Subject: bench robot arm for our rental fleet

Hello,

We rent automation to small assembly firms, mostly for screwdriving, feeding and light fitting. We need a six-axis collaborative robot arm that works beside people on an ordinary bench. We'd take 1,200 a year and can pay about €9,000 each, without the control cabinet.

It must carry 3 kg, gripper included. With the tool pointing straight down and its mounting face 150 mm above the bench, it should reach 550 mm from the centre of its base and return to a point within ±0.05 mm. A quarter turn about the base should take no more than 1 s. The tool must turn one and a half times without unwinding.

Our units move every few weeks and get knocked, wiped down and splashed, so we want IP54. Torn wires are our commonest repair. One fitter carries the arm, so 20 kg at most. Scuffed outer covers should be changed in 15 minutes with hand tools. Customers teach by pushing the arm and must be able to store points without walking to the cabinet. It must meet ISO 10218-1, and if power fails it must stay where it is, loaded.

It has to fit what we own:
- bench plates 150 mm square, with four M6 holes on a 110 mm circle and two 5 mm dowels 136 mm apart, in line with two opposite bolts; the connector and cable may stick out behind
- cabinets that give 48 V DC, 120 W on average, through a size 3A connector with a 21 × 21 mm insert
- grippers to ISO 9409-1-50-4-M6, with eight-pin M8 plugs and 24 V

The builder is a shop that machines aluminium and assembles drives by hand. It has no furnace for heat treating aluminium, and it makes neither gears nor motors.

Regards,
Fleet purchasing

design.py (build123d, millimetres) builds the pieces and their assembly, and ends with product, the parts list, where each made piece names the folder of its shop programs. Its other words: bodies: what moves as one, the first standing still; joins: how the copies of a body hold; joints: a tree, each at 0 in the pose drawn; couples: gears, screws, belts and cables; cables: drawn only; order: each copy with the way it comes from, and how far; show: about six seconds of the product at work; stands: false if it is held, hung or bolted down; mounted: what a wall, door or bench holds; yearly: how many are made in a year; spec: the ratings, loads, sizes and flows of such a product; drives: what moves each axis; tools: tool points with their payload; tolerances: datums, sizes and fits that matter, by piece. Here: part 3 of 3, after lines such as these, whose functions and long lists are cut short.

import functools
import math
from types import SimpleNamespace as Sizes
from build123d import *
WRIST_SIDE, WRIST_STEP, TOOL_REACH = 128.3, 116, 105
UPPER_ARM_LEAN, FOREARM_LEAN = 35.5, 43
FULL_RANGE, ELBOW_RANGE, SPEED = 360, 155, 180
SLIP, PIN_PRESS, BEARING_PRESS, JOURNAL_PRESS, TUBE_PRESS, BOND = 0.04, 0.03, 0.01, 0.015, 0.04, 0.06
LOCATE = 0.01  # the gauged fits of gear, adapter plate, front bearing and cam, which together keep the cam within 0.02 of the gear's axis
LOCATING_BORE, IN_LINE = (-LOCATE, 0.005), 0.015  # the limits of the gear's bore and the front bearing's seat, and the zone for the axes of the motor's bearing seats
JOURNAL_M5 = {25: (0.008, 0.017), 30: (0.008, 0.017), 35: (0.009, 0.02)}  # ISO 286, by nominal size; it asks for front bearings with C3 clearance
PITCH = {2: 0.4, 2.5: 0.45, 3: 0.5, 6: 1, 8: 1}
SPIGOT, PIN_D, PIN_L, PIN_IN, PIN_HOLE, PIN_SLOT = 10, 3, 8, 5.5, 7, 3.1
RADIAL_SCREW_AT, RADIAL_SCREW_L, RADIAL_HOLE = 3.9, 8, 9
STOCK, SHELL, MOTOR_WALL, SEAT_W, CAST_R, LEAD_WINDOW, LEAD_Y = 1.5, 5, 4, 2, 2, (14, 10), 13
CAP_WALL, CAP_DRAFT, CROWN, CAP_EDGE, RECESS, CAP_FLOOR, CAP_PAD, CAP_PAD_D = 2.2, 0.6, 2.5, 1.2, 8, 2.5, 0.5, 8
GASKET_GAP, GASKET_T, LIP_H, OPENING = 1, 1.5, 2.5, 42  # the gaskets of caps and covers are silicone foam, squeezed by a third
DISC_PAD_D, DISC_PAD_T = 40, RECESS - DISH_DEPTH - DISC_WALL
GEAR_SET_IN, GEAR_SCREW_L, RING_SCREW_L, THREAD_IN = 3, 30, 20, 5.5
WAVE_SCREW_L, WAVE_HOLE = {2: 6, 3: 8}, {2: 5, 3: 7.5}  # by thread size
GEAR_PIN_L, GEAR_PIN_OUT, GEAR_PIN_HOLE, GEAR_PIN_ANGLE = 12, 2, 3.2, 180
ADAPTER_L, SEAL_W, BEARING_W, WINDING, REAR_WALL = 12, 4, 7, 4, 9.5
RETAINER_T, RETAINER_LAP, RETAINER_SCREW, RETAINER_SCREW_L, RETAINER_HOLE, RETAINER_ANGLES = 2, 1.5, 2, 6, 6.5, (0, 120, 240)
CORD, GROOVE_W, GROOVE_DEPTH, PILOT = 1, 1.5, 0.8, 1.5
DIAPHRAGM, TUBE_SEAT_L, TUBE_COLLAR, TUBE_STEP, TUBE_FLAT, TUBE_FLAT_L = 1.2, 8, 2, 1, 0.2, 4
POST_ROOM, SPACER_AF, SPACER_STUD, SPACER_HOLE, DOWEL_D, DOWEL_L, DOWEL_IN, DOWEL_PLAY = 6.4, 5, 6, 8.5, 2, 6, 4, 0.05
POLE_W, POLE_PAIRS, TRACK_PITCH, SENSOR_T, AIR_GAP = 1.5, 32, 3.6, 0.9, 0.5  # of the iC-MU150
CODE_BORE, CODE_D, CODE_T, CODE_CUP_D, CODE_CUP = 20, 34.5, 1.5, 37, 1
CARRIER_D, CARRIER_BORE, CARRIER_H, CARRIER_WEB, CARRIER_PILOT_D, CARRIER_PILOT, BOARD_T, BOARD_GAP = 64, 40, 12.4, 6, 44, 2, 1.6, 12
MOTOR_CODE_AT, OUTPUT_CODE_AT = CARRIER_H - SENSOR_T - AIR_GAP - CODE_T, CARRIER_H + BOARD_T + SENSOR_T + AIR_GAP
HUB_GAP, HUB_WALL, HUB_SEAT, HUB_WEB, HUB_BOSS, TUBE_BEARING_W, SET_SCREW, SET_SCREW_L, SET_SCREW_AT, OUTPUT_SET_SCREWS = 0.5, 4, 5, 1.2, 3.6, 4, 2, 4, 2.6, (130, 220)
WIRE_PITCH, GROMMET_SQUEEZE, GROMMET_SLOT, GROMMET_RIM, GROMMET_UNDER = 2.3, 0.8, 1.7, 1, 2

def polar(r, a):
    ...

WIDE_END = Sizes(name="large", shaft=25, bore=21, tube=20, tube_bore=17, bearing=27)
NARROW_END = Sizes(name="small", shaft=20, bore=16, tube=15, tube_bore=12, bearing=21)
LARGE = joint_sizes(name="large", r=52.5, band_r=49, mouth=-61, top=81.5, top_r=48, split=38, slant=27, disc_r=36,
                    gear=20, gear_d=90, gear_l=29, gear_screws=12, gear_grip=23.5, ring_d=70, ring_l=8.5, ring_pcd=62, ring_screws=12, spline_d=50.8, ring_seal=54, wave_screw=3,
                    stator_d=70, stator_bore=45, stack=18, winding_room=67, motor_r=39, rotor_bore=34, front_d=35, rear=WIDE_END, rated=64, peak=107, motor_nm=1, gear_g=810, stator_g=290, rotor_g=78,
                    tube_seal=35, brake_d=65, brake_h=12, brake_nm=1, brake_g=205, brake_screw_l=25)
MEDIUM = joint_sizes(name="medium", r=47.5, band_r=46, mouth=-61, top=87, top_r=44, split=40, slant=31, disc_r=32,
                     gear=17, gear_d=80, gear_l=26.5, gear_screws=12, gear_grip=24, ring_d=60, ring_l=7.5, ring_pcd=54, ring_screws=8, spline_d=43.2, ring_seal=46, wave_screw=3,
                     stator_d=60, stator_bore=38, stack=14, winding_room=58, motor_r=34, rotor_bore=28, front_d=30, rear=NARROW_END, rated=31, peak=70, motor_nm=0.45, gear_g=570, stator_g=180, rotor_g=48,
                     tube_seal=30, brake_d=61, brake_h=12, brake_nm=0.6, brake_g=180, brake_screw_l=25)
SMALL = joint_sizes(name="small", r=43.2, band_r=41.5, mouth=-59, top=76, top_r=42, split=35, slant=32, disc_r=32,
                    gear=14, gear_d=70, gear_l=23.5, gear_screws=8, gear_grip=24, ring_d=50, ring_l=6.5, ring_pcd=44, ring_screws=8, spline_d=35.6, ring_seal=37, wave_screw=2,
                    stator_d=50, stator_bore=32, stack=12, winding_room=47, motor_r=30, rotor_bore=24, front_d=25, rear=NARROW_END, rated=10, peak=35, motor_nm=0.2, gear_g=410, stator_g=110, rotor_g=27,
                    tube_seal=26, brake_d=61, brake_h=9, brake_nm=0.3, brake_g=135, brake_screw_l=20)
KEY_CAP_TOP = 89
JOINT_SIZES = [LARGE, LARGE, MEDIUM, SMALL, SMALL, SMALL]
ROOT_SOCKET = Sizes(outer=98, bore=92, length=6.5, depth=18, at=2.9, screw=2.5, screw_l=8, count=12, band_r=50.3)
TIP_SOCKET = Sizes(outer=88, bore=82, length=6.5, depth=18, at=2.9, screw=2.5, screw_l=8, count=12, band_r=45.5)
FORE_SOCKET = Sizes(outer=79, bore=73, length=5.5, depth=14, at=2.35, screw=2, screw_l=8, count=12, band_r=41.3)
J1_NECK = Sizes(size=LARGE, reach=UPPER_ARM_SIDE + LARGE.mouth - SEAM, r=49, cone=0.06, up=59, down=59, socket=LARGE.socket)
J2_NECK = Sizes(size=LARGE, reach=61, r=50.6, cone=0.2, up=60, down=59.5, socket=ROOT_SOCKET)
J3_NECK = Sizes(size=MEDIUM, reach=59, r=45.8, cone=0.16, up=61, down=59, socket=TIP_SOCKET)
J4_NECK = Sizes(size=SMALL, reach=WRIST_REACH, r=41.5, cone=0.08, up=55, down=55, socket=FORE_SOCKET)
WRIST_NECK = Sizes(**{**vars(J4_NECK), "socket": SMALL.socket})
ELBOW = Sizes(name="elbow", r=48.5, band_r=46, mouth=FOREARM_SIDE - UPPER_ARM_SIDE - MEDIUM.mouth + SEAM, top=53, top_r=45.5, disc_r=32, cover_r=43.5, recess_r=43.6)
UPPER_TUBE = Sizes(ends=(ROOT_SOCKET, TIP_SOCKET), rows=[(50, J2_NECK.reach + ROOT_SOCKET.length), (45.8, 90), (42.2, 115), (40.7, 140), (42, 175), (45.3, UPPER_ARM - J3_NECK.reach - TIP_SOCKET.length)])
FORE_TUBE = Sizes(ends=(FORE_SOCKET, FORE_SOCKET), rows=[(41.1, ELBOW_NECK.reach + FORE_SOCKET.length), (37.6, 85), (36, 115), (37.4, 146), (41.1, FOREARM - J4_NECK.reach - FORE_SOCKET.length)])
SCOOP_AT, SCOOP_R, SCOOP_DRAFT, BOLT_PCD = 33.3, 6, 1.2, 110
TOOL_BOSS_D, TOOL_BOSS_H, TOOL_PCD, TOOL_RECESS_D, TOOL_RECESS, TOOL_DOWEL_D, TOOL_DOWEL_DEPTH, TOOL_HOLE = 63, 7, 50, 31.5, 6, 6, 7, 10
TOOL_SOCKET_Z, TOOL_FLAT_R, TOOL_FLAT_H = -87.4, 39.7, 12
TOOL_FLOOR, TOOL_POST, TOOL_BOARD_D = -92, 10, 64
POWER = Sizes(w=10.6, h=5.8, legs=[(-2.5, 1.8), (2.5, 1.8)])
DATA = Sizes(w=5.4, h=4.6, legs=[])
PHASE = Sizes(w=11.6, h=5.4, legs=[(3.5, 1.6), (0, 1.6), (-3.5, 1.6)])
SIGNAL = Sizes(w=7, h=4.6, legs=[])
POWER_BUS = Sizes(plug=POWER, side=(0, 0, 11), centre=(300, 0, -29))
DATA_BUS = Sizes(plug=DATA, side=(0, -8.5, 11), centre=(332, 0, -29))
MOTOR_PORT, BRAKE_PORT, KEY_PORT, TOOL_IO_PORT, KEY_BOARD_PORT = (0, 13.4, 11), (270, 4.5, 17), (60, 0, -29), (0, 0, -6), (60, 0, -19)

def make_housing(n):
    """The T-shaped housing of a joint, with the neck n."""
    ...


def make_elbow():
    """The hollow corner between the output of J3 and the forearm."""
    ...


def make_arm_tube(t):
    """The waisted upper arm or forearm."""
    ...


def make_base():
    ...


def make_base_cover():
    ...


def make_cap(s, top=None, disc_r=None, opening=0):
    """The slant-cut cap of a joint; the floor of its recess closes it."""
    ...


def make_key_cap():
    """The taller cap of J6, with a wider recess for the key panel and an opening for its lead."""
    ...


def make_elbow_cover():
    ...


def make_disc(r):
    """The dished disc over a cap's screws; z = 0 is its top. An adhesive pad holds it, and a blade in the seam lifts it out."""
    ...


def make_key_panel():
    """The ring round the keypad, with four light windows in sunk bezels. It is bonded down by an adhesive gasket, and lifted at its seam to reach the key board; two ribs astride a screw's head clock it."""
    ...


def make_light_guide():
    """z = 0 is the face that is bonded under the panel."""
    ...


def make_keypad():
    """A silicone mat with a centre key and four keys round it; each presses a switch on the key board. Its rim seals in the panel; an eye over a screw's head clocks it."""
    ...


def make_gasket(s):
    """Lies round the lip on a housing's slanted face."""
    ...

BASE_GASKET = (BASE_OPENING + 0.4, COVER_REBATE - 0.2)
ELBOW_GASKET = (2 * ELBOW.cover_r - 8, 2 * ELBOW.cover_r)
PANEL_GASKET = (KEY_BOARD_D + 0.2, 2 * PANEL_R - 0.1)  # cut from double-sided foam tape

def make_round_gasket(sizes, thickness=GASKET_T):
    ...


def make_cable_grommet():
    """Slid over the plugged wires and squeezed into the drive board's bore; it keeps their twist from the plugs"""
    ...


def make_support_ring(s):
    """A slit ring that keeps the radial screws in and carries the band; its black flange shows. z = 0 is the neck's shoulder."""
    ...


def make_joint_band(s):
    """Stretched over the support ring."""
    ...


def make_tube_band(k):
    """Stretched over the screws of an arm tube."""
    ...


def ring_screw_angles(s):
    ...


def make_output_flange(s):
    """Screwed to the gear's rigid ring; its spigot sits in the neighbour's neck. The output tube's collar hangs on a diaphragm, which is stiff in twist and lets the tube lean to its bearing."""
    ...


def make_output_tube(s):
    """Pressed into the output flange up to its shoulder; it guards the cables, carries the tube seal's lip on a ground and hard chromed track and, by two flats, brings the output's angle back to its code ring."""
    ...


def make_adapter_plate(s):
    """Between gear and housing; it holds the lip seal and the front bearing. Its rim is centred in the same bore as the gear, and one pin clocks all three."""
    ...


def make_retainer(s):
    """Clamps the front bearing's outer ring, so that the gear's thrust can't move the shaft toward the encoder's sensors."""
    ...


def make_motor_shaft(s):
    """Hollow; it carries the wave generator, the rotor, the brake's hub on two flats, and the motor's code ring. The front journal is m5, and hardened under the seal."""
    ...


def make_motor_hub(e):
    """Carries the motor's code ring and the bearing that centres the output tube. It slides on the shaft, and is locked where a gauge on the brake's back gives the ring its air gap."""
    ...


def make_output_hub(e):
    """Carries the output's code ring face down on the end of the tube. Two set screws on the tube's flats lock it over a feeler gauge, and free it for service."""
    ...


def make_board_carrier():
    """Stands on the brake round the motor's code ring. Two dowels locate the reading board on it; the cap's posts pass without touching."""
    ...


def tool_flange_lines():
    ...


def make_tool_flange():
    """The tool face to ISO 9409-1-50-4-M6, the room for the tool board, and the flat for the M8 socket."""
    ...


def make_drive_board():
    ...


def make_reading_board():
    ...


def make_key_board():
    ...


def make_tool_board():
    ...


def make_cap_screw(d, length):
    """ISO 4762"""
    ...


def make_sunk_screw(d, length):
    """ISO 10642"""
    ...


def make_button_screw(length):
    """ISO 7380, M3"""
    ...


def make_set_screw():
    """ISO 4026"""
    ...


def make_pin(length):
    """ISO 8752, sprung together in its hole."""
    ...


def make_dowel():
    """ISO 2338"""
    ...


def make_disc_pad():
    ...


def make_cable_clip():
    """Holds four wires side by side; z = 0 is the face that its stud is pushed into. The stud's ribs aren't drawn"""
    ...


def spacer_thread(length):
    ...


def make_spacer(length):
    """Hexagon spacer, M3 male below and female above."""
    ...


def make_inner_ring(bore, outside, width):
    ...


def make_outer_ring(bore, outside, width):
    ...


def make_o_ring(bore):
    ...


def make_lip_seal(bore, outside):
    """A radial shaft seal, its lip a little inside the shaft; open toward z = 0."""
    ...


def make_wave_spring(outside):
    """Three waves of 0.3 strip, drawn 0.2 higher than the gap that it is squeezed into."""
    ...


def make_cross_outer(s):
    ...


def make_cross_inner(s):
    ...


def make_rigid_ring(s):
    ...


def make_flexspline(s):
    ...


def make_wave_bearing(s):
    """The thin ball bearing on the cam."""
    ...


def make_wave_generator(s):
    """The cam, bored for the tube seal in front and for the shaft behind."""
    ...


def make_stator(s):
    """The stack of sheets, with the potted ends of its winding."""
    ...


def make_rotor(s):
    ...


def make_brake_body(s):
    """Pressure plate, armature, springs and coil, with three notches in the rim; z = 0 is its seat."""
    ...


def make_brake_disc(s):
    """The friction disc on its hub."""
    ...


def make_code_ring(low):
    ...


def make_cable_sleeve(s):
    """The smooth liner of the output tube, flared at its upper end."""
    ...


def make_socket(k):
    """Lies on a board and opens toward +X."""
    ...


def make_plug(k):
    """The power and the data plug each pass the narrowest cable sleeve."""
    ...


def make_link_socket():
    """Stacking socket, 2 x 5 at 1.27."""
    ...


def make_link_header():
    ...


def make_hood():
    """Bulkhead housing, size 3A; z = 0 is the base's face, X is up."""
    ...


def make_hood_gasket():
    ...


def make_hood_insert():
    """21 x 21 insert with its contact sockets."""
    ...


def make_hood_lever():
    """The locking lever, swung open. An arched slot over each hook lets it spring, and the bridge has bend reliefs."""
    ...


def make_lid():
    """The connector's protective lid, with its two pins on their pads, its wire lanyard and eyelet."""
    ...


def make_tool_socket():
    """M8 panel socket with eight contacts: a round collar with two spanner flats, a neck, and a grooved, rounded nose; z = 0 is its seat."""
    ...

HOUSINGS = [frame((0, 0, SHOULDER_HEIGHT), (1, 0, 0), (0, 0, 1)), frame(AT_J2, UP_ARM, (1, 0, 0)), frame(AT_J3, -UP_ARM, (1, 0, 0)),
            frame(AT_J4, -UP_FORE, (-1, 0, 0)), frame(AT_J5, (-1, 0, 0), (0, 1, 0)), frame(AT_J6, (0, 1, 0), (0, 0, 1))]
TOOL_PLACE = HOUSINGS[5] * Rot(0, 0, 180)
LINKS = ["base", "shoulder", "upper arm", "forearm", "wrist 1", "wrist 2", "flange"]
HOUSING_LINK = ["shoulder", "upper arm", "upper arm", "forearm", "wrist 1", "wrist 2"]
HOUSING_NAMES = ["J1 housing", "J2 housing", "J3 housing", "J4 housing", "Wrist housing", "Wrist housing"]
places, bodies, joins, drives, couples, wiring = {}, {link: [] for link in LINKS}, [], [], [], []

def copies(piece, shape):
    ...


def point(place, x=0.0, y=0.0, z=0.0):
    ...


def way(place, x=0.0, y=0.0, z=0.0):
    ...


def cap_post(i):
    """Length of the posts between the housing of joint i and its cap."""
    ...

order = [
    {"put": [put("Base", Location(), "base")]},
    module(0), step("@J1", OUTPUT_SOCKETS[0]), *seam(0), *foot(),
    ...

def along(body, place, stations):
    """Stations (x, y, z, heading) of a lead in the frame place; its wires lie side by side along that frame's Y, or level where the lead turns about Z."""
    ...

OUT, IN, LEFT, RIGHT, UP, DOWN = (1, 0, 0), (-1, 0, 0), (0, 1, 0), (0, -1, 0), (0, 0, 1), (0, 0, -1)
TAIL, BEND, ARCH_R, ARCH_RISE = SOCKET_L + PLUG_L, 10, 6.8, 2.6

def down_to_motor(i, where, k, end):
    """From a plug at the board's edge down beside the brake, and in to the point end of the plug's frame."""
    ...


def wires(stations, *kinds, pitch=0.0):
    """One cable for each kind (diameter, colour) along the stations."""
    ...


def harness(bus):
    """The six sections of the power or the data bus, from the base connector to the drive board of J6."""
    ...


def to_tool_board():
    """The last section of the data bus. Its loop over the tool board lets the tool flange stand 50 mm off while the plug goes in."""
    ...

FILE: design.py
def to_tool_socket():
    """The lead of the M8 socket. Its loop under the tool board lets the board be plugged in outside the flange."""
    start, plug, floor, r = TOOL_IO_PORT[2] + TAIL, TOOL_FLOOR + TOOL_POST - SIGNAL.h / 2, TOOL_FLOOR + 2.5, 2 * BEND
    return along("flange", TOOL_PLACE, [(start, 0, plug, OUT), (start + BEND, BEND, floor + 1.5, LEFT), (start, r, floor, IN), (0, r, floor, IN), (-r, 0, floor, RIGHT), (0, -r, floor, OUT),
                                        (BEND, -BEND, floor, LEFT), (r, 0, TOOL_SOCKET_Z - 0.6, OUT), (TOOL_FLAT_R - 11, 0, TOOL_SOCKET_Z, OUT)])


def to_key_board():
    """The lead of the keys. Its loop under the cap lets the key board stand 60 mm off while the plug goes in."""
    low, high, r = SMALL.drive_board + BOARD_T + SIGNAL.h / 2, KEY_CAP_TOP - RECESS - SIGNAL.h / 2, BEND
    loop = [(0, 0, low + 8, (3, 0, 2)), (r, r, low + 13, LEFT), (0, 2 * r, low + 14, IN), (-2 * r, 0, low + 17, RIGHT), (0, -2 * r, high - 6, OUT), (r, -r, high - 2, (0, 4, 1)), (0, 0, high, IN)]
    return along("wrist 2", HOUSINGS[5] * Rot(0, 0, KEY_PORT[0]), [(KEY_PORT[2] + TAIL, 0, low, OUT), *loop, (KEY_BOARD_PORT[2] + TAIL, 0, high, IN)])


def leads():
    """Every cable of the arm."""
    cables = [cable for section in harness(POWER_BUS) for cable in wires(section, (2, "red"), (2, "black"), pitch=3 * WIRE_PITCH)]
    cables += [cable for section in [*harness(DATA_BUS), to_tool_board()] for cable in wires(section, (2.2, "violet"), (2.2, "orange"), pitch=WIRE_PITCH)]
    for i, s in enumerate(JOINT_SIZES):
        winding = math.sqrt((s.winding_room / 2 - 1.5) ** 2 - LEAD_Y**2), LEAD_Y, s.stack_high + 1.5
        coil = math.sqrt((s.brake_d / 2 - 0.5) ** 2 - BRAKE_PORT[1] ** 2), BRAKE_PORT[1], s.brake_top - 2.5
        cables += wires(down_to_motor(i, MOTOR_PORT, PHASE, winding), (1.6, "yellow"), (1.6, "green"), (1.6, "blue"), pitch=1.7)
        cables += wires(down_to_motor(i, BRAKE_PORT, SIGNAL, coil), (1.1, "red"), (1.1, "black"), pitch=1.3)
    return cables + wires(to_key_board(), (2.4, "grey")) + wires(to_tool_socket(), (3, "grey"))


# ======================================================================== the list of pieces
DARK, LIGHT, BLUE = "#7b7b7d paint", "#dcdcdc paint", "#3a72c8 plastic"
CASTING = "aluminium A356"  # solution treated and aged to T6 at the foundry, before machining
BAR, SHEET = "aluminium 6061-T6", "aluminium 5052-H32"


def made(name, material, finish, folder=None, **more):
    return {name: {"folder": folder or name.lower().replace(" ", "_"), "material": material, "finish": finish, **more}}


def bought(name, what, material=None, finish=None, grams=None, **more):
    return {name: {"bought": what, **{key: value for key, value in dict(material=material, finish=finish, grams=grams).items() if value}, **more}}


def thread(male, d, x, y, z0, z1, pitch=None):
    return {"male": male, "d": d, "pitch": pitch or PITCH[d], "from": [x, y, z0], "to": [x, y, z1]}


def bought_bearing(name, bore, outside, width, grams, clearance=""):
    number = {(15, 21): 6702, (20, 27): 6704, (20, 32): 6804, (25, 37): 6805, (30, 42): 6806, (35, 47): 6807}[bore, outside]
    if number in (6804, 6805) and not clearance:
        return bought(f"{name} inner ring", f"BEARING {number}") | bought(f"{name} outer ring", f"BEARING {number}")
    what = f"sealed ball bearing {number}-2RS{clearance}, {bore} x {outside} x {width}"
    return bought(f"{name} inner ring", what, "steel", "steel", round(0.35 * grams, 1)) | bought(f"{name} outer ring", what, "steel", "steel", round(0.65 * grams, 1))


def pieces_of_size(s):
    size, front = s.name, s.gear_face + s.ring_l
    gear = f"strain wave reducer, hat type with crossed roller bearing, size {s.gear}, 100:1"
    motor = f"frameless brushless motor kit {s.stator_d} x {s.stack}, 48 V, {s.motor_nm} Nm rated, {round(3 * s.motor_nm, 1)} Nm peak, 3500 rpm"
    brake = f"spring-applied holding brake {s.brake_d} x {s.brake_h}, {s.brake_nm} Nm, 48 V 7 W"
    share = lambda part: round(part * s.gear_g)
    return (made(f"Output flange {size}", BAR, "aluminium") | made(f"Output tube {size}", "stainless steel 303", "steel") | made(f"Adapter plate {size}", BAR, "aluminium")
            | made(f"Motor shaft {size}", "alloy steel 42CrMo4", "blackened steel") | made(f"Bearing retainer {size}", SHEET, "aluminium") | made(f"Cap gasket {size}", "foam", "grey plastic")
            | made(f"Support ring {size}", "acetal (POM)", "black plastic", flexible=True) | made(f"Joint band {size}", "silicone", BLUE) | made(f"Tube band {size}", "silicone", BLUE)
            | bought(f"Flexspline {size}", gear, "steel", "steel", share(0.09)) | bought(f"Cross roller outer ring {size}", gear, "steel", "blackened steel", share(0.41))
            | bought(f"Cross roller inner ring {size}", gear, "steel", "steel", share(0.29), threads=[thread(False, 3, *polar(s.ring_pcd / 2, a), front, front + THREAD_IN + 1.5) for a in ring_screw_angles(s)])
            | bought(f"Rigid ring {size}", gear, "steel", "steel", share(0.13)) | bought(f"Wave generator {size}", gear, "steel", "steel", share(0.035)) | bought(f"Wave bearing {size}", gear, "steel", "chrome", share(0.045))
            | bought(f"Stator {size}", motor, "steel", "copper", s.stator_g) | bought(f"Rotor {size}", motor, "steel", "blackened steel", s.rotor_g)
            | bought(f"Brake body {size}", brake, "steel", "zinc steel", s.brake_g - 15) | bought(f"Brake disc {size}", brake, "steel", "blackened steel", 15)
            | bought_bearing(f"Front bearing {size}", s.front_d, s.front_bearing, BEARING_W, round(0.8 * s.front_d), "/C3")
            | bought(f"Lip seal {size}", f"radial shaft seal {s.front_d} x {s.lip_seal} x {SEAL_W} NBR", "rubber NBR", "black rubber")
            | bought(f"Tube seal {size}", f"radial shaft seal {s.rear.tube} x {s.tube_seal} x {SEAL_W} NBR", "rubber NBR", "black rubber")
            | bought(f"Mouth seal {size}", f"radial shaft seal {s.hub_d} x {s.seal_bore} x {SEAL_W} NBR", "rubber NBR", "black rubber")
            | bought(f"Adapter O-ring {size}", f"ORING {s.stator_d - 2}x{CORD}") | bought(f"Gear O-ring {size}", f"ORING {s.gear_d - 15}x{CORD}") | bought(f"Output O-ring {size}", f"ORING {s.ring_seal}x{CORD}")
            | bought(f"Cable sleeve {size}", f"polyamide tube {s.rear.tube_bore} x {s.rear.tube_bore - 1}, flared", "PA6", "white plastic"))


def pieces_of_end(e):
    return (made(f"Motor hub {e.name}", BAR, "aluminium") | made(f"Output hub {e.name}", BAR, "aluminium")
            | bought_bearing(f"Rear bearing {e.name}", e.shaft, e.shaft + 12, BEARING_W, 20) | bought_bearing(f"Tube bearing {e.name}", e.tube, e.bearing, TUBE_BEARING_W, round(0.26 * e.tube))
            | bought(f"Wave spring {e.name}", f"wave washer for a {e.shaft + 12} mm bearing seat, free height 2.5", "spring steel", "steel", flexible=True))


def pieces():
    hood = "heavy-duty connector size 3A, bulkhead housing with 8-pole insert, 120 V DC 10 A a pole, IP65"
    plugs = {"Power": ("XT30 two-pole", "yellow", "500 V 15 A, 30 A peak"), "Data": ("locking six-pole data", "white", "100 V 2 A"),
             "Motor": ("MR30 three-pole", "yellow", "500 V 15 A"), "Signal": ("locking signal", "white", "100 V 2 A")}
    return functools.reduce(dict.__or__, [
        *[made(name, CASTING, DARK) for name in ("Base", "J1 housing", "J2 housing", "Upper arm tube", "J3 housing")],
        *[made(name, CASTING, LIGHT) for name in ("Elbow", "Forearm tube", "J4 housing", "Wrist housing")],
        made("Base cover", SHEET, "aluminium"), made("Board carrier", BAR, "aluminium"),
        made("Tool flange", BAR, "steel"),
        *[made(name, "foam", "grey plastic") for name in ("Base gasket", "Elbow gasket", "Panel gasket")],
        *[made(name, "ABS", "#ececec plastic") for name in ("Cap large", "Cap medium", "Disc large")], made("Disc white", "ABS", "#ececec plastic", "disc_small"),
        made("Elbow cover", "ABS", "#dcdcdc plastic"), made("Disc light", "ABS", "#dcdcdc plastic", "disc_small"),
        *[made(name, "ABS", "#7b7b7d plastic") for name in ("Cap small", "Key cap")], made("Disc grey", "ABS", "#7b7b7d plastic", "disc_small"),
        made("Key panel", "PC", "#9a9a9c plastic"), made("Light guide", "PC", "#40b4ff plastic"), made("Keypad", "silicone", "#2c2c2e plastic"),
        made("Cable grommet", "silicone", "black plastic"), bought("Cable clip", "push-mount clip for four wires of 2 mm, 3 mm hole", "PA6", "black plastic", 0.2),
        bought("Disc pad", f"double-sided adhesive foam pad {DISC_PAD_D} x {DISC_PAD_T}", "foam", "grey plastic"),
        *[made(name, "FR4", "green") for name in ("Drive board", "Reading board", "Key board", "Tool board")],
        *map(pieces_of_size, (LARGE, MEDIUM, SMALL)), *map(pieces_of_end, (WIDE_END, NARROW_END)),
        *[bought(name, f"axial magnetic nonius code ring {CODE_BORE} x {CODE_D}, {POLE_PAIRS} and {POLE_PAIRS - 1} pole pairs, master poles {POLE_W} mm, for the iC-MU150", "ferrite", "dark grey plastic", 4) for name in ("Motor code ring", "Output code ring")],
        *[bought(f"{kind} {part}", f"{what} {part}, keyed, {rating}", "PA6", f"{colour} plastic", 1) for kind, (what, colour, rating) in plugs.items() for part in ("socket", "plug")],
        bought("Link socket", "stacking socket 2 x 5, 1.27 mm", "PA6", "black plastic", 0.3), bought("Link header", "stacking header 2 x 5, 1.27 mm", "PA6", "black plastic", 0.3),
        bought("Connector housing", hood, "zinc", "#a9a9ab paint", 28), bought("Connector insert", hood, "PC", "light grey plastic", 14), bought("Connector lever", "locking clip lever size 3A", "stainless spring steel 301", "steel", 7, flexible=True),
        bought("Connector lid", "protective lid size 3A with wire lanyard", "zinc", "#a9a9ab paint", 20), bought("Connector gasket", "flat gasket for a size 3A flange, 1 mm NBR", "rubber NBR", "grey plastic"),
        bought("Tool socket", "M8 panel socket with its seal, 8 poles, 30 V 1.5 A, IP67", "brass", "chrome", 6, threads=[thread(True, 8, 0, 0, 0, -6.5)]),
        *[bought(f"Spacer {n}", f"hexagon spacer M3 x {n}, male-female", metal, metal, threads=[thread(True, 3, 0, 0, 0, -SPACER_STUD), thread(False, 3, 0, 0, n, n - spacer_thread(n))])
          for metal, lengths in (("brass", {BOARD_GAP, TOOL_POST}), ("aluminium", set(map(cap_post, range(6))))) for n in lengths],
        # Every screw and spacer has a locking patch on its thread; the cap screws of gears and outputs are grade 12.9
        bought("Gear screw", f"ISO4762 M3x{GEAR_SCREW_L}"), bought("Output screw", f"ISO4762 M3x{RING_SCREW_L}"),
        bought("Brake screw", f"ISO4762 M3x{LARGE.brake_screw_l}"), bought("Brake screw short", f"ISO4762 M3x{SMALL.brake_screw_l}"), bought("Retainer screw", f"ISO10642 M{RETAINER_SCREW}x{RETAINER_SCREW_L}"),
        bought("Cam screw M3", f"ISO4762 M3x{WAVE_SCREW_L[3]}"), bought("Cam screw M2", f"ISO4762 M2x{WAVE_SCREW_L[2]}"),
        bought("Connector screw", "ISO7380 M3x10"), bought("Key board screw", "ISO7380 M3x10"), bought("Button screw", "ISO7380 M3x8"), bought("Cover screw", "ISO7380 M3x6"),
        *[bought(f"Sunk screw M{k.screw:g}", f"ISO10642 M{k.screw:g}x{k.screw_l}") for k in (SMALL.socket, ROOT_SOCKET, FORE_SOCKET)],
        bought("Set screw", f"ISO4026 M{SET_SCREW}x{SET_SCREW_L}"), bought("Board dowel", f"ISO2338 {DOWEL_D}x{DOWEL_L}"),
        *[bought(name, f"slotted spring pin {PIN_D} x {length}, ISO 8752", "spring steel", "blackened steel") for name, length in (("Clocking pin", PIN_L), ("Gear pin", GEAR_PIN_L))],
    ])


def round_fit(d, z, size, **more):
    """The tolerance of the round face of diameter d, about Z at height z."""
    return {"at": [0, d / 2, z], "size": size, **more}


def tolerances():
    """The fits that are held closer than usual: those that centre the cam in the gear, the presses that hold motor shaft and output tube, and the tool face."""
    boss_r, face, _ = tool_flange_lines()[0][0]
    held = {"Tool flange": {"features": [round_fit(2 * boss_r, face + TOOL_BOSS_H / 2, "js7"), round_fit(TOOL_RECESS_D, face + TOOL_RECESS / 2, "H7"),
                                         {"at": [TOOL_PCD / 2, 0, face + TOOL_DOWEL_DEPTH / 2], "size": "H7"}]}}
    for housing, s in zip(HOUSING_NAMES, JOINT_SIZES):
        seat, rim_z, front_z, collar_z = [s.gear_d / 2 - 1, 0, s.seat], (s.gear_back + s.seat) / 2, s.adapter_end - BEARING_W / 2, s.gear_face - TUBE_SEAT_L / 2
        bore, rim, collar = round_fit(s.gear_d + LOCATE, rim_z, list(LOCATING_BORE)), round_fit(s.gear_d, rim_z, "h6"), s.rear.tube - TUBE_STEP
        held |= {
            housing: {"datums": [seat, bore["at"]], "features": [bore, round_fit(s.rear_bearing + SLIP / 2, s.wall_low + BEARING_W / 2, "H7", position=IN_LINE)]},
            f"Adapter plate {s.name}": {"datums": [seat, rim["at"]], "features": [rim, round_fit(s.front_bearing + LOCATE, front_z, list(LOCATING_BORE), position=IN_LINE)]},
            f"Motor shaft {s.name}": {"features": [round_fit(s.front_d + JOURNAL_PRESS, front_z, [round(over - JOURNAL_PRESS, 3) for over in JOURNAL_M5[s.front_d]])]},
            f"Output flange {s.name}": {"features": [round_fit(collar, collar_z, "H6")]},
            f"Output tube {s.name}": {"features": [round_fit(collar + TUBE_PRESS, collar_z, "h6"), round_fit(s.rear.tube - BEARING_PRESS, s.cam_face + SEAL_W / 2, "h6", ra=0.4)]},
        }
    return held


def axes():
    posed = [0, -UPPER_ARM_LEAN, UPPER_ARM_LEAN + FOREARM_LEAN, FOREARM_LEAN - 90, 90, 0]
    limits = [FULL_RANGE, FULL_RANGE, ELBOW_RANGE, FULL_RANGE, FULL_RANGE, FULL_RANGE]
    hinge = lambda i: {"type": "hinge", "at": point(HOUSINGS[i], z=JOINT_SIZES[i].gear_heads + 8), "axis": way(HOUSINGS[i], z=1)}
    return [*[{"name": f"J{i + 1}", "on": LINKS[i], "moves": LINKS[i + 1], **hinge(i), "range": [-limits[i] - posed[i], limits[i] - posed[i]]} for i in range(6)],
            *[{"name": f"J{i + 1} rotor", "on": HOUSING_LINK[i], "moves": f"J{i + 1} rotor", **hinge(i)} for i in range(6)]]


def pose(seconds, *angles):
    return {"move": {f"J{i + 1}": angle for i, angle in enumerate(angles)}, "seconds": seconds}


if __name__ == "__main__":
    assembly = Compound(children=[
        *copies("Base", make_base()),  # Base
        *copies("Base cover", make_base_cover()),  # Base cover
        *copies("Base gasket", make_round_gasket(BASE_GASKET)),  # Base gasket
        *copies("Connector gasket", make_hood_gasket()),  # Connector gasket
        *copies("Connector housing", make_hood()),  # Connector housing
        *copies("Connector insert", make_hood_insert()),  # Connector insert
        *copies("Connector lever", make_hood_lever()),  # Connector lever
        *copies("Connector lid", make_lid()),  # Connector lid
        *copies("J1 housing", make_housing(J1_NECK)),  # J1 housing
        *copies("J2 housing", make_housing(J2_NECK)),  # J2 housing
        *copies("J3 housing", make_housing(J3_NECK)),  # J3 housing
        *copies("J4 housing", make_housing(J4_NECK)),  # J4 housing
        *copies("Wrist housing", make_housing(WRIST_NECK)),  # Wrist housing
        *copies("Upper arm tube", make_arm_tube(UPPER_TUBE)),  # Upper arm tube
        *copies("Elbow", make_elbow()),  # Elbow
        *copies("Forearm tube", make_arm_tube(FORE_TUBE)),  # Forearm tube
        *copies("Tool flange", make_tool_flange()),  # Tool flange
        *copies("Tool socket", make_tool_socket()),  # Tool socket
        *copies("Cap large", make_cap(LARGE)),  # Cap large
        *copies("Cap medium", make_cap(MEDIUM)),  # Cap medium
        *copies("Cap small", make_cap(SMALL)),  # Cap small
        *copies("Key cap", make_key_cap()),  # Key cap
        *copies("Elbow cover", make_elbow_cover()),  # Elbow cover
        *copies("Disc large", make_disc(LARGE.disc_r)),  # Disc large
        *copies("Disc white", make_disc(MEDIUM.disc_r)),  # Disc white
        *copies("Disc light", make_disc(ELBOW.disc_r)),  # Disc light
        *copies("Disc grey", make_disc(SMALL.disc_r)),  # Disc grey
        *copies("Disc pad", make_disc_pad()),  # Disc pad
        *copies("Key panel", make_key_panel()),  # Key panel
        *copies("Keypad", make_keypad()),  # Keypad
        *copies("Light guide", make_light_guide()),  # Light guide
        *copies("Tube band large", make_tube_band(ROOT_SOCKET)),  # Tube band large
        *copies("Tube band medium", make_tube_band(TIP_SOCKET)),  # Tube band medium
        *copies("Tube band small", make_tube_band(FORE_SOCKET)),  # Tube band small
        *copies("Joint band large", make_joint_band(LARGE)),  # Joint band large
        *copies("Joint band medium", make_joint_band(MEDIUM)),  # Joint band medium
        *copies("Joint band small", make_joint_band(SMALL)),  # Joint band small
        *copies("Support ring large", make_support_ring(LARGE)),  # Support ring large
        *copies("Support ring medium", make_support_ring(MEDIUM)),  # Support ring medium
        *copies("Support ring small", make_support_ring(SMALL)),  # Support ring small
        *copies("Cap gasket large", make_gasket(LARGE)),  # Cap gasket large
        *copies("Cap gasket medium", make_gasket(MEDIUM)),  # Cap gasket medium
        *copies("Cap gasket small", make_gasket(SMALL)),  # Cap gasket small
        *copies("Elbow gasket", make_round_gasket(ELBOW_GASKET)),  # Elbow gasket
        *copies("Panel gasket", make_round_gasket(PANEL_GASKET, GASKET_GAP)),  # Panel gasket
        *copies("Output flange large", make_output_flange(LARGE)),  # Output flange large
        *copies("Output flange medium", make_output_flange(MEDIUM)),  # Output flange medium
        *copies("Output flange small", make_output_flange(SMALL)),  # Output flange small
        *copies("Output tube large", make_output_tube(LARGE)),  # Output tube large
        *copies("Output tube medium", make_output_tube(MEDIUM)),  # Output tube medium
        *copies("Output tube small", make_output_tube(SMALL)),  # Output tube small
        *copies("Cable sleeve large", make_cable_sleeve(LARGE)),  # Cable sleeve large
        *copies("Cable sleeve medium", make_cable_sleeve(MEDIUM)),  # Cable sleeve medium
        *copies("Cable sleeve small", make_cable_sleeve(SMALL)),  # Cable sleeve small
        *copies("Cable clip", make_cable_clip()),  # Cable clip
        *copies("Cable grommet", make_cable_grommet()),  # Cable grommet
        *copies("Rigid ring large", make_rigid_ring(LARGE)),  # Rigid ring large
        *copies("Rigid ring medium", make_rigid_ring(MEDIUM)),  # Rigid ring medium
        *copies("Rigid ring small", make_rigid_ring(SMALL)),  # Rigid ring small
        *copies("Cross roller inner ring large", make_cross_inner(LARGE)),  # Cross roller inner ring large
        *copies("Cross roller inner ring medium", make_cross_inner(MEDIUM)),  # Cross roller inner ring medium
        *copies("Cross roller inner ring small", make_cross_inner(SMALL)),  # Cross roller inner ring small
        *copies("Cross roller outer ring large", make_cross_outer(LARGE)),  # Cross roller outer ring large
        *copies("Cross roller outer ring medium", make_cross_outer(MEDIUM)),  # Cross roller outer ring medium
        *copies("Cross roller outer ring small", make_cross_outer(SMALL)),  # Cross roller outer ring small
        *copies("Flexspline large", make_flexspline(LARGE)),  # Flexspline large
        *copies("Flexspline medium", make_flexspline(MEDIUM)),  # Flexspline medium
        *copies("Flexspline small", make_flexspline(SMALL)),  # Flexspline small
        *copies("Wave bearing large", make_wave_bearing(LARGE)),  # Wave bearing large
        *copies("Wave bearing medium", make_wave_bearing(MEDIUM)),  # Wave bearing medium
        *copies("Wave bearing small", make_wave_bearing(SMALL)),  # Wave bearing small
        *copies("Wave generator large", make_wave_generator(LARGE)),  # Wave generator large
        *copies("Wave generator medium", make_wave_generator(MEDIUM)),  # Wave generator medium
        *copies("Wave generator small", make_wave_generator(SMALL)),  # Wave generator small
        *copies("Adapter plate large", make_adapter_plate(LARGE)),  # Adapter plate large
        *copies("Adapter plate medium", make_adapter_plate(MEDIUM)),  # Adapter plate medium
        *copies("Adapter plate small", make_adapter_plate(SMALL)),  # Adapter plate small
        *copies("Bearing retainer large", make_retainer(LARGE)),  # Bearing retainer large
        *copies("Bearing retainer medium", make_retainer(MEDIUM)),  # Bearing retainer medium
        *copies("Bearing retainer small", make_retainer(SMALL)),  # Bearing retainer small
        *copies("Motor shaft large", make_motor_shaft(LARGE)),  # Motor shaft large
        *copies("Motor shaft medium", make_motor_shaft(MEDIUM)),  # Motor shaft medium
        *copies("Motor shaft small", make_motor_shaft(SMALL)),  # Motor shaft small
        *copies("Stator large", make_stator(LARGE)),  # Stator large
        *copies("Stator medium", make_stator(MEDIUM)),  # Stator medium
        *copies("Stator small", make_stator(SMALL)),  # Stator small
        *copies("Rotor large", make_rotor(LARGE)),  # Rotor large
        *copies("Rotor medium", make_rotor(MEDIUM)),  # Rotor medium
        *copies("Rotor small", make_rotor(SMALL)),  # Rotor small
        *copies("Front bearing large inner ring", make_inner_ring(LARGE.front_d, LARGE.front_bearing, BEARING_W)),  # Front bearing large inner ring
        *copies("Front bearing medium inner ring", make_inner_ring(MEDIUM.front_d, MEDIUM.front_bearing, BEARING_W)),  # Front bearing medium inner ring
        *copies("Front bearing small inner ring", make_inner_ring(SMALL.front_d, SMALL.front_bearing, BEARING_W)),  # Front bearing small inner ring
        *copies("Front bearing large outer ring", make_outer_ring(LARGE.front_d, LARGE.front_bearing, BEARING_W)),  # Front bearing large outer ring
        *copies("Front bearing medium outer ring", make_outer_ring(MEDIUM.front_d, MEDIUM.front_bearing, BEARING_W)),  # Front bearing medium outer ring
        *copies("Front bearing small outer ring", make_outer_ring(SMALL.front_d, SMALL.front_bearing, BEARING_W)),  # Front bearing small outer ring
        *copies("Lip seal large", make_lip_seal(LARGE.front_d, LARGE.lip_seal)),  # Lip seal large
        *copies("Lip seal medium", make_lip_seal(MEDIUM.front_d, MEDIUM.lip_seal)),  # Lip seal medium
        *copies("Lip seal small", make_lip_seal(SMALL.front_d, SMALL.lip_seal)),  # Lip seal small
        *copies("Tube seal large", make_lip_seal(LARGE.rear.tube, LARGE.tube_seal)),  # Tube seal large
        *copies("Tube seal medium", make_lip_seal(MEDIUM.rear.tube, MEDIUM.tube_seal)),  # Tube seal medium
        *copies("Tube seal small", make_lip_seal(SMALL.rear.tube, SMALL.tube_seal)),  # Tube seal small
        *copies("Mouth seal large", make_lip_seal(LARGE.hub_d, LARGE.seal_bore)),  # Mouth seal large
        *copies("Mouth seal medium", make_lip_seal(MEDIUM.hub_d, MEDIUM.seal_bore)),  # Mouth seal medium
        *copies("Mouth seal small", make_lip_seal(SMALL.hub_d, SMALL.seal_bore)),  # Mouth seal small
        *copies("Adapter O-ring large", make_o_ring(LARGE.stator_d - 2)),  # Adapter O-ring large
        *copies("Adapter O-ring medium", make_o_ring(MEDIUM.stator_d - 2)),  # Adapter O-ring medium
        *copies("Adapter O-ring small", make_o_ring(SMALL.stator_d - 2)),  # Adapter O-ring small
        *copies("Gear O-ring large", make_o_ring(LARGE.gear_d - 15)),  # Gear O-ring large
        *copies("Gear O-ring medium", make_o_ring(MEDIUM.gear_d - 15)),  # Gear O-ring medium
        *copies("Gear O-ring small", make_o_ring(SMALL.gear_d - 15)),  # Gear O-ring small
        *copies("Output O-ring large", make_o_ring(LARGE.ring_seal)),  # Output O-ring large
        *copies("Output O-ring medium", make_o_ring(MEDIUM.ring_seal)),  # Output O-ring medium
        *copies("Output O-ring small", make_o_ring(SMALL.ring_seal)),  # Output O-ring small
        *copies("Rear bearing large inner ring", make_inner_ring(WIDE_END.shaft, WIDE_END.shaft + 12, BEARING_W)),  # Rear bearing large inner ring
        *copies("Rear bearing small inner ring", make_inner_ring(NARROW_END.shaft, NARROW_END.shaft + 12, BEARING_W)),  # Rear bearing small inner ring
        *copies("Rear bearing large outer ring", make_outer_ring(WIDE_END.shaft, WIDE_END.shaft + 12, BEARING_W)),  # Rear bearing large outer ring
        *copies("Rear bearing small outer ring", make_outer_ring(NARROW_END.shaft, NARROW_END.shaft + 12, BEARING_W)),  # Rear bearing small outer ring
        *copies("Wave spring large", make_wave_spring(WIDE_END.shaft + 12)),  # Wave spring large
        *copies("Wave spring small", make_wave_spring(NARROW_END.shaft + 12)),  # Wave spring small
        *copies("Brake body large", make_brake_body(LARGE)),  # Brake body large
        *copies("Brake body medium", make_brake_body(MEDIUM)),  # Brake body medium
        *copies("Brake body small", make_brake_body(SMALL)),  # Brake body small
        *copies("Brake disc large", make_brake_disc(LARGE)),  # Brake disc large
        *copies("Brake disc medium", make_brake_disc(MEDIUM)),  # Brake disc medium
        *copies("Brake disc small", make_brake_disc(SMALL)),  # Brake disc small
        *copies("Motor hub large", make_motor_hub(WIDE_END)),  # Motor hub large
        *copies("Motor hub small", make_motor_hub(NARROW_END)),  # Motor hub small
        *copies("Output hub large", make_output_hub(WIDE_END)),  # Output hub large
        *copies("Output hub small", make_output_hub(NARROW_END)),  # Output hub small
        *copies("Tube bearing large inner ring", make_inner_ring(WIDE_END.tube, WIDE_END.bearing, TUBE_BEARING_W)),  # Tube bearing large inner ring
        *copies("Tube bearing small inner ring", make_inner_ring(NARROW_END.tube, NARROW_END.bearing, TUBE_BEARING_W)),  # Tube bearing small inner ring
        *copies("Tube bearing large outer ring", make_outer_ring(WIDE_END.tube, WIDE_END.bearing, TUBE_BEARING_W)),  # Tube bearing large outer ring
        *copies("Tube bearing small outer ring", make_outer_ring(NARROW_END.tube, NARROW_END.bearing, TUBE_BEARING_W)),  # Tube bearing small outer ring

        *copies("Motor code ring", make_code_ring(MOTOR_CODE_AT)),  # Motor code ring
        *copies("Output code ring", make_code_ring(OUTPUT_CODE_AT)),  # Output code ring
        *copies("Board carrier", make_board_carrier()),  # Board carrier
        *copies("Reading board", make_reading_board()),  # Reading board
        *copies("Drive board", make_drive_board()),  # Drive board
        *copies("Key board", make_key_board()),  # Key board
        *copies("Tool board", make_tool_board()),  # Tool board
        *copies("Link socket", make_link_socket()),  # Link socket
        *copies("Link header", make_link_header()),  # Link header
        *copies("Power socket", make_socket(POWER)),  # Power socket
        *copies("Power plug", make_plug(POWER)),  # Power plug
        *copies("Data socket", make_socket(DATA)),  # Data socket
        *copies("Data plug", make_plug(DATA)),  # Data plug
        *copies("Motor socket", make_socket(PHASE)),  # Motor socket
        *copies("Motor plug", make_plug(PHASE)),  # Motor plug
        *copies("Signal socket", make_socket(SIGNAL)),  # Signal socket
        *copies("Signal plug", make_plug(SIGNAL)),  # Signal plug
        *copies("Spacer 10", make_spacer(TOOL_POST)),  # Spacer 10
        *copies("Spacer 12", make_spacer(BOARD_GAP)),  # Spacer 12
        *copies("Spacer 48", make_spacer(cap_post(0))),  # Spacer 48
        *copies("Spacer 52", make_spacer(cap_post(3))),  # Spacer 52
        *copies("Spacer 60", make_spacer(cap_post(2))),  # Spacer 60
        *copies("Spacer 65", make_spacer(cap_post(5))),  # Spacer 65
        *copies("Gear screw", make_cap_screw(3, GEAR_SCREW_L)),  # Gear screw
        *copies("Output screw", make_cap_screw(3, RING_SCREW_L)),  # Output screw
        *copies("Brake screw", make_cap_screw(3, LARGE.brake_screw_l)),  # Brake screw
        *copies("Brake screw short", make_cap_screw(3, SMALL.brake_screw_l)),  # Brake screw short
        *copies("Retainer screw", make_sunk_screw(RETAINER_SCREW, RETAINER_SCREW_L)),  # Retainer screw
        *copies("Cam screw M3", make_cap_screw(3, WAVE_SCREW_L[3])),  # Cam screw M3
        *copies("Cam screw M2", make_cap_screw(2, WAVE_SCREW_L[2])),  # Cam screw M2
        *copies("Sunk screw M3", make_sunk_screw(3, RADIAL_SCREW_L)),  # Sunk screw M3
        *copies("Sunk screw M2.5", make_sunk_screw(2.5, ROOT_SOCKET.screw_l)),  # Sunk screw M2.5
        *copies("Sunk screw M2", make_sunk_screw(2, FORE_SOCKET.screw_l)),  # Sunk screw M2
        *copies("Button screw", make_button_screw(8)),  # Button screw
        *copies("Connector screw", make_button_screw(10)),  # Connector screw
        *copies("Key board screw", make_button_screw(10)),  # Key board screw
        *copies("Cover screw", make_button_screw(6)),  # Cover screw
        *copies("Set screw", make_set_screw()),  # Set screw
        *copies("Clocking pin", make_pin(PIN_L)),  # Clocking pin
        *copies("Gear pin", make_pin(GEAR_PIN_L)),  # Gear pin
        *copies("Board dowel", make_dowel()),  # Board dowel
    ])

product = {
    "name": "Six-axis collaborative robot arm, 3 kg",
    "yearly": 1200,
    "pieces": pieces(),
    "bodies": bodies,
    "joins": joins,
    "tolerances": tolerances(),
    "joints": axes(),
    "couples": couples,
    "drives": drives,
    "tools": [{"on": "Tool flange-1", "at": point(TOOL_PLACE, z=-TOOL_REACH), "payload_kg": 3}],
    # Rails. The cabinet gives three, with a common return, through the base connector; the cable's earth meets the connector's housing, which is screwed to the bare base.
    #   Motor 48 V, 2.5 A on average and 20 A at most, fused at 15 A, on two pairs of poles. The red and black wires (1.3 mm2, fine strands in thin-wall ETFE, 2 mm across) chain it through the six drive boards.
    #     The braking resistors hang on the arm's side of the stop contactor, so they stay on this rail when it opens; on each drive board 135 uF take the ripple, and a suppressor clips what is faster.
    #   SAFE 48 V, 1 A, in the orange cable, through the stop relay; fused at 0.5 A on each drive board. It alone feeds the brake coils and, by a damping resistor and a step-down (12 V, 35 mA), the gate drivers; no motor can feed it back.
    #   AUX 48 V, 0.8 A, in the orange cable; a stop leaves it on. Each drive board fuses it at 0.5 A and steps it down to 5 V, 0.25 A (sensors), and a regulator gives 3.3 V, 0.1 A (controller, bus, keys).
    #     The tool board steps it down to 24 V, 1 A, for the M8 socket and its two outputs, so a gripper keeps its part. Its return is the third core of the orange and of the violet cable (0.14 mm2 each).
    #   The stop button has the drives brake, and after 0.5 s cuts the motor rail and SAFE: bridges off and brakes closed, whatever the controllers do.
    #     A key at the cabinet puts SAFE on without the motor rail, and opens one chosen brake, so that one person can move the arm by hand; the shorted winding damps its fall.
    # Loads and inputs
    #   Motors J1 to J6 (13 A peak at J1 and J2, 9 A at J3, 5 A at the wrist): the bridge on the joint's drive board; yellow, green and blue wires to the motor plug.
    #   Brakes J1 to J6 (0.15 A to open, pulsed to half to stay open): a low-side switch with a diode on the drive board; a red and a black wire to poles 5 and 8 of a signal plug.
    #   Motor and output encoders: two sensors on each reading board, through the stacking link to the controller. It writes the joint's turn and angle to a ferroelectric
    #     memory every millisecond; a power cut closes the brakes within a few degrees, so the stored angle tells the turn at the next start.
    #   Data: a twisted CAN pair (violet), which shares the data plugs with the orange cable. Keys and lights: a grey cable from the J6 drive board to the key board, on poles 1 to 4.
    #   Tool signals (two inputs, two outputs, and RS-485 or two analogue inputs): a grey cable from the M8 socket to the tool board; its contacts are latched into the plug once the socket is screwed in. There is no fan.
    "cables": leads(),
    "order": order,
    "show": [pose(1.2, -35, 45, 15, 60, 0, -90), pose(0.9, -10, 15, 0, 15, 0, -180), pose(1.2, 60, 20, -25, -20, 45, -180),
             pose(1.0, 70, 50, 5, 55, 0, -180), pose(2.1, 70, 52, 7, 59, 0, 185), pose(1.2, 0, 0, 0, 0, 0, 0)],
    "stands": False,
    "mounted": ["Base-1"],
    "spec": {"grams": 16500, "volts": 48, "watts": 120, "ip": 54, "mates": [["Tool flange-1", f"PCD {TOOL_PCD}"], ["Base-1", f"PCD {BOLT_PCD}"]]},
}
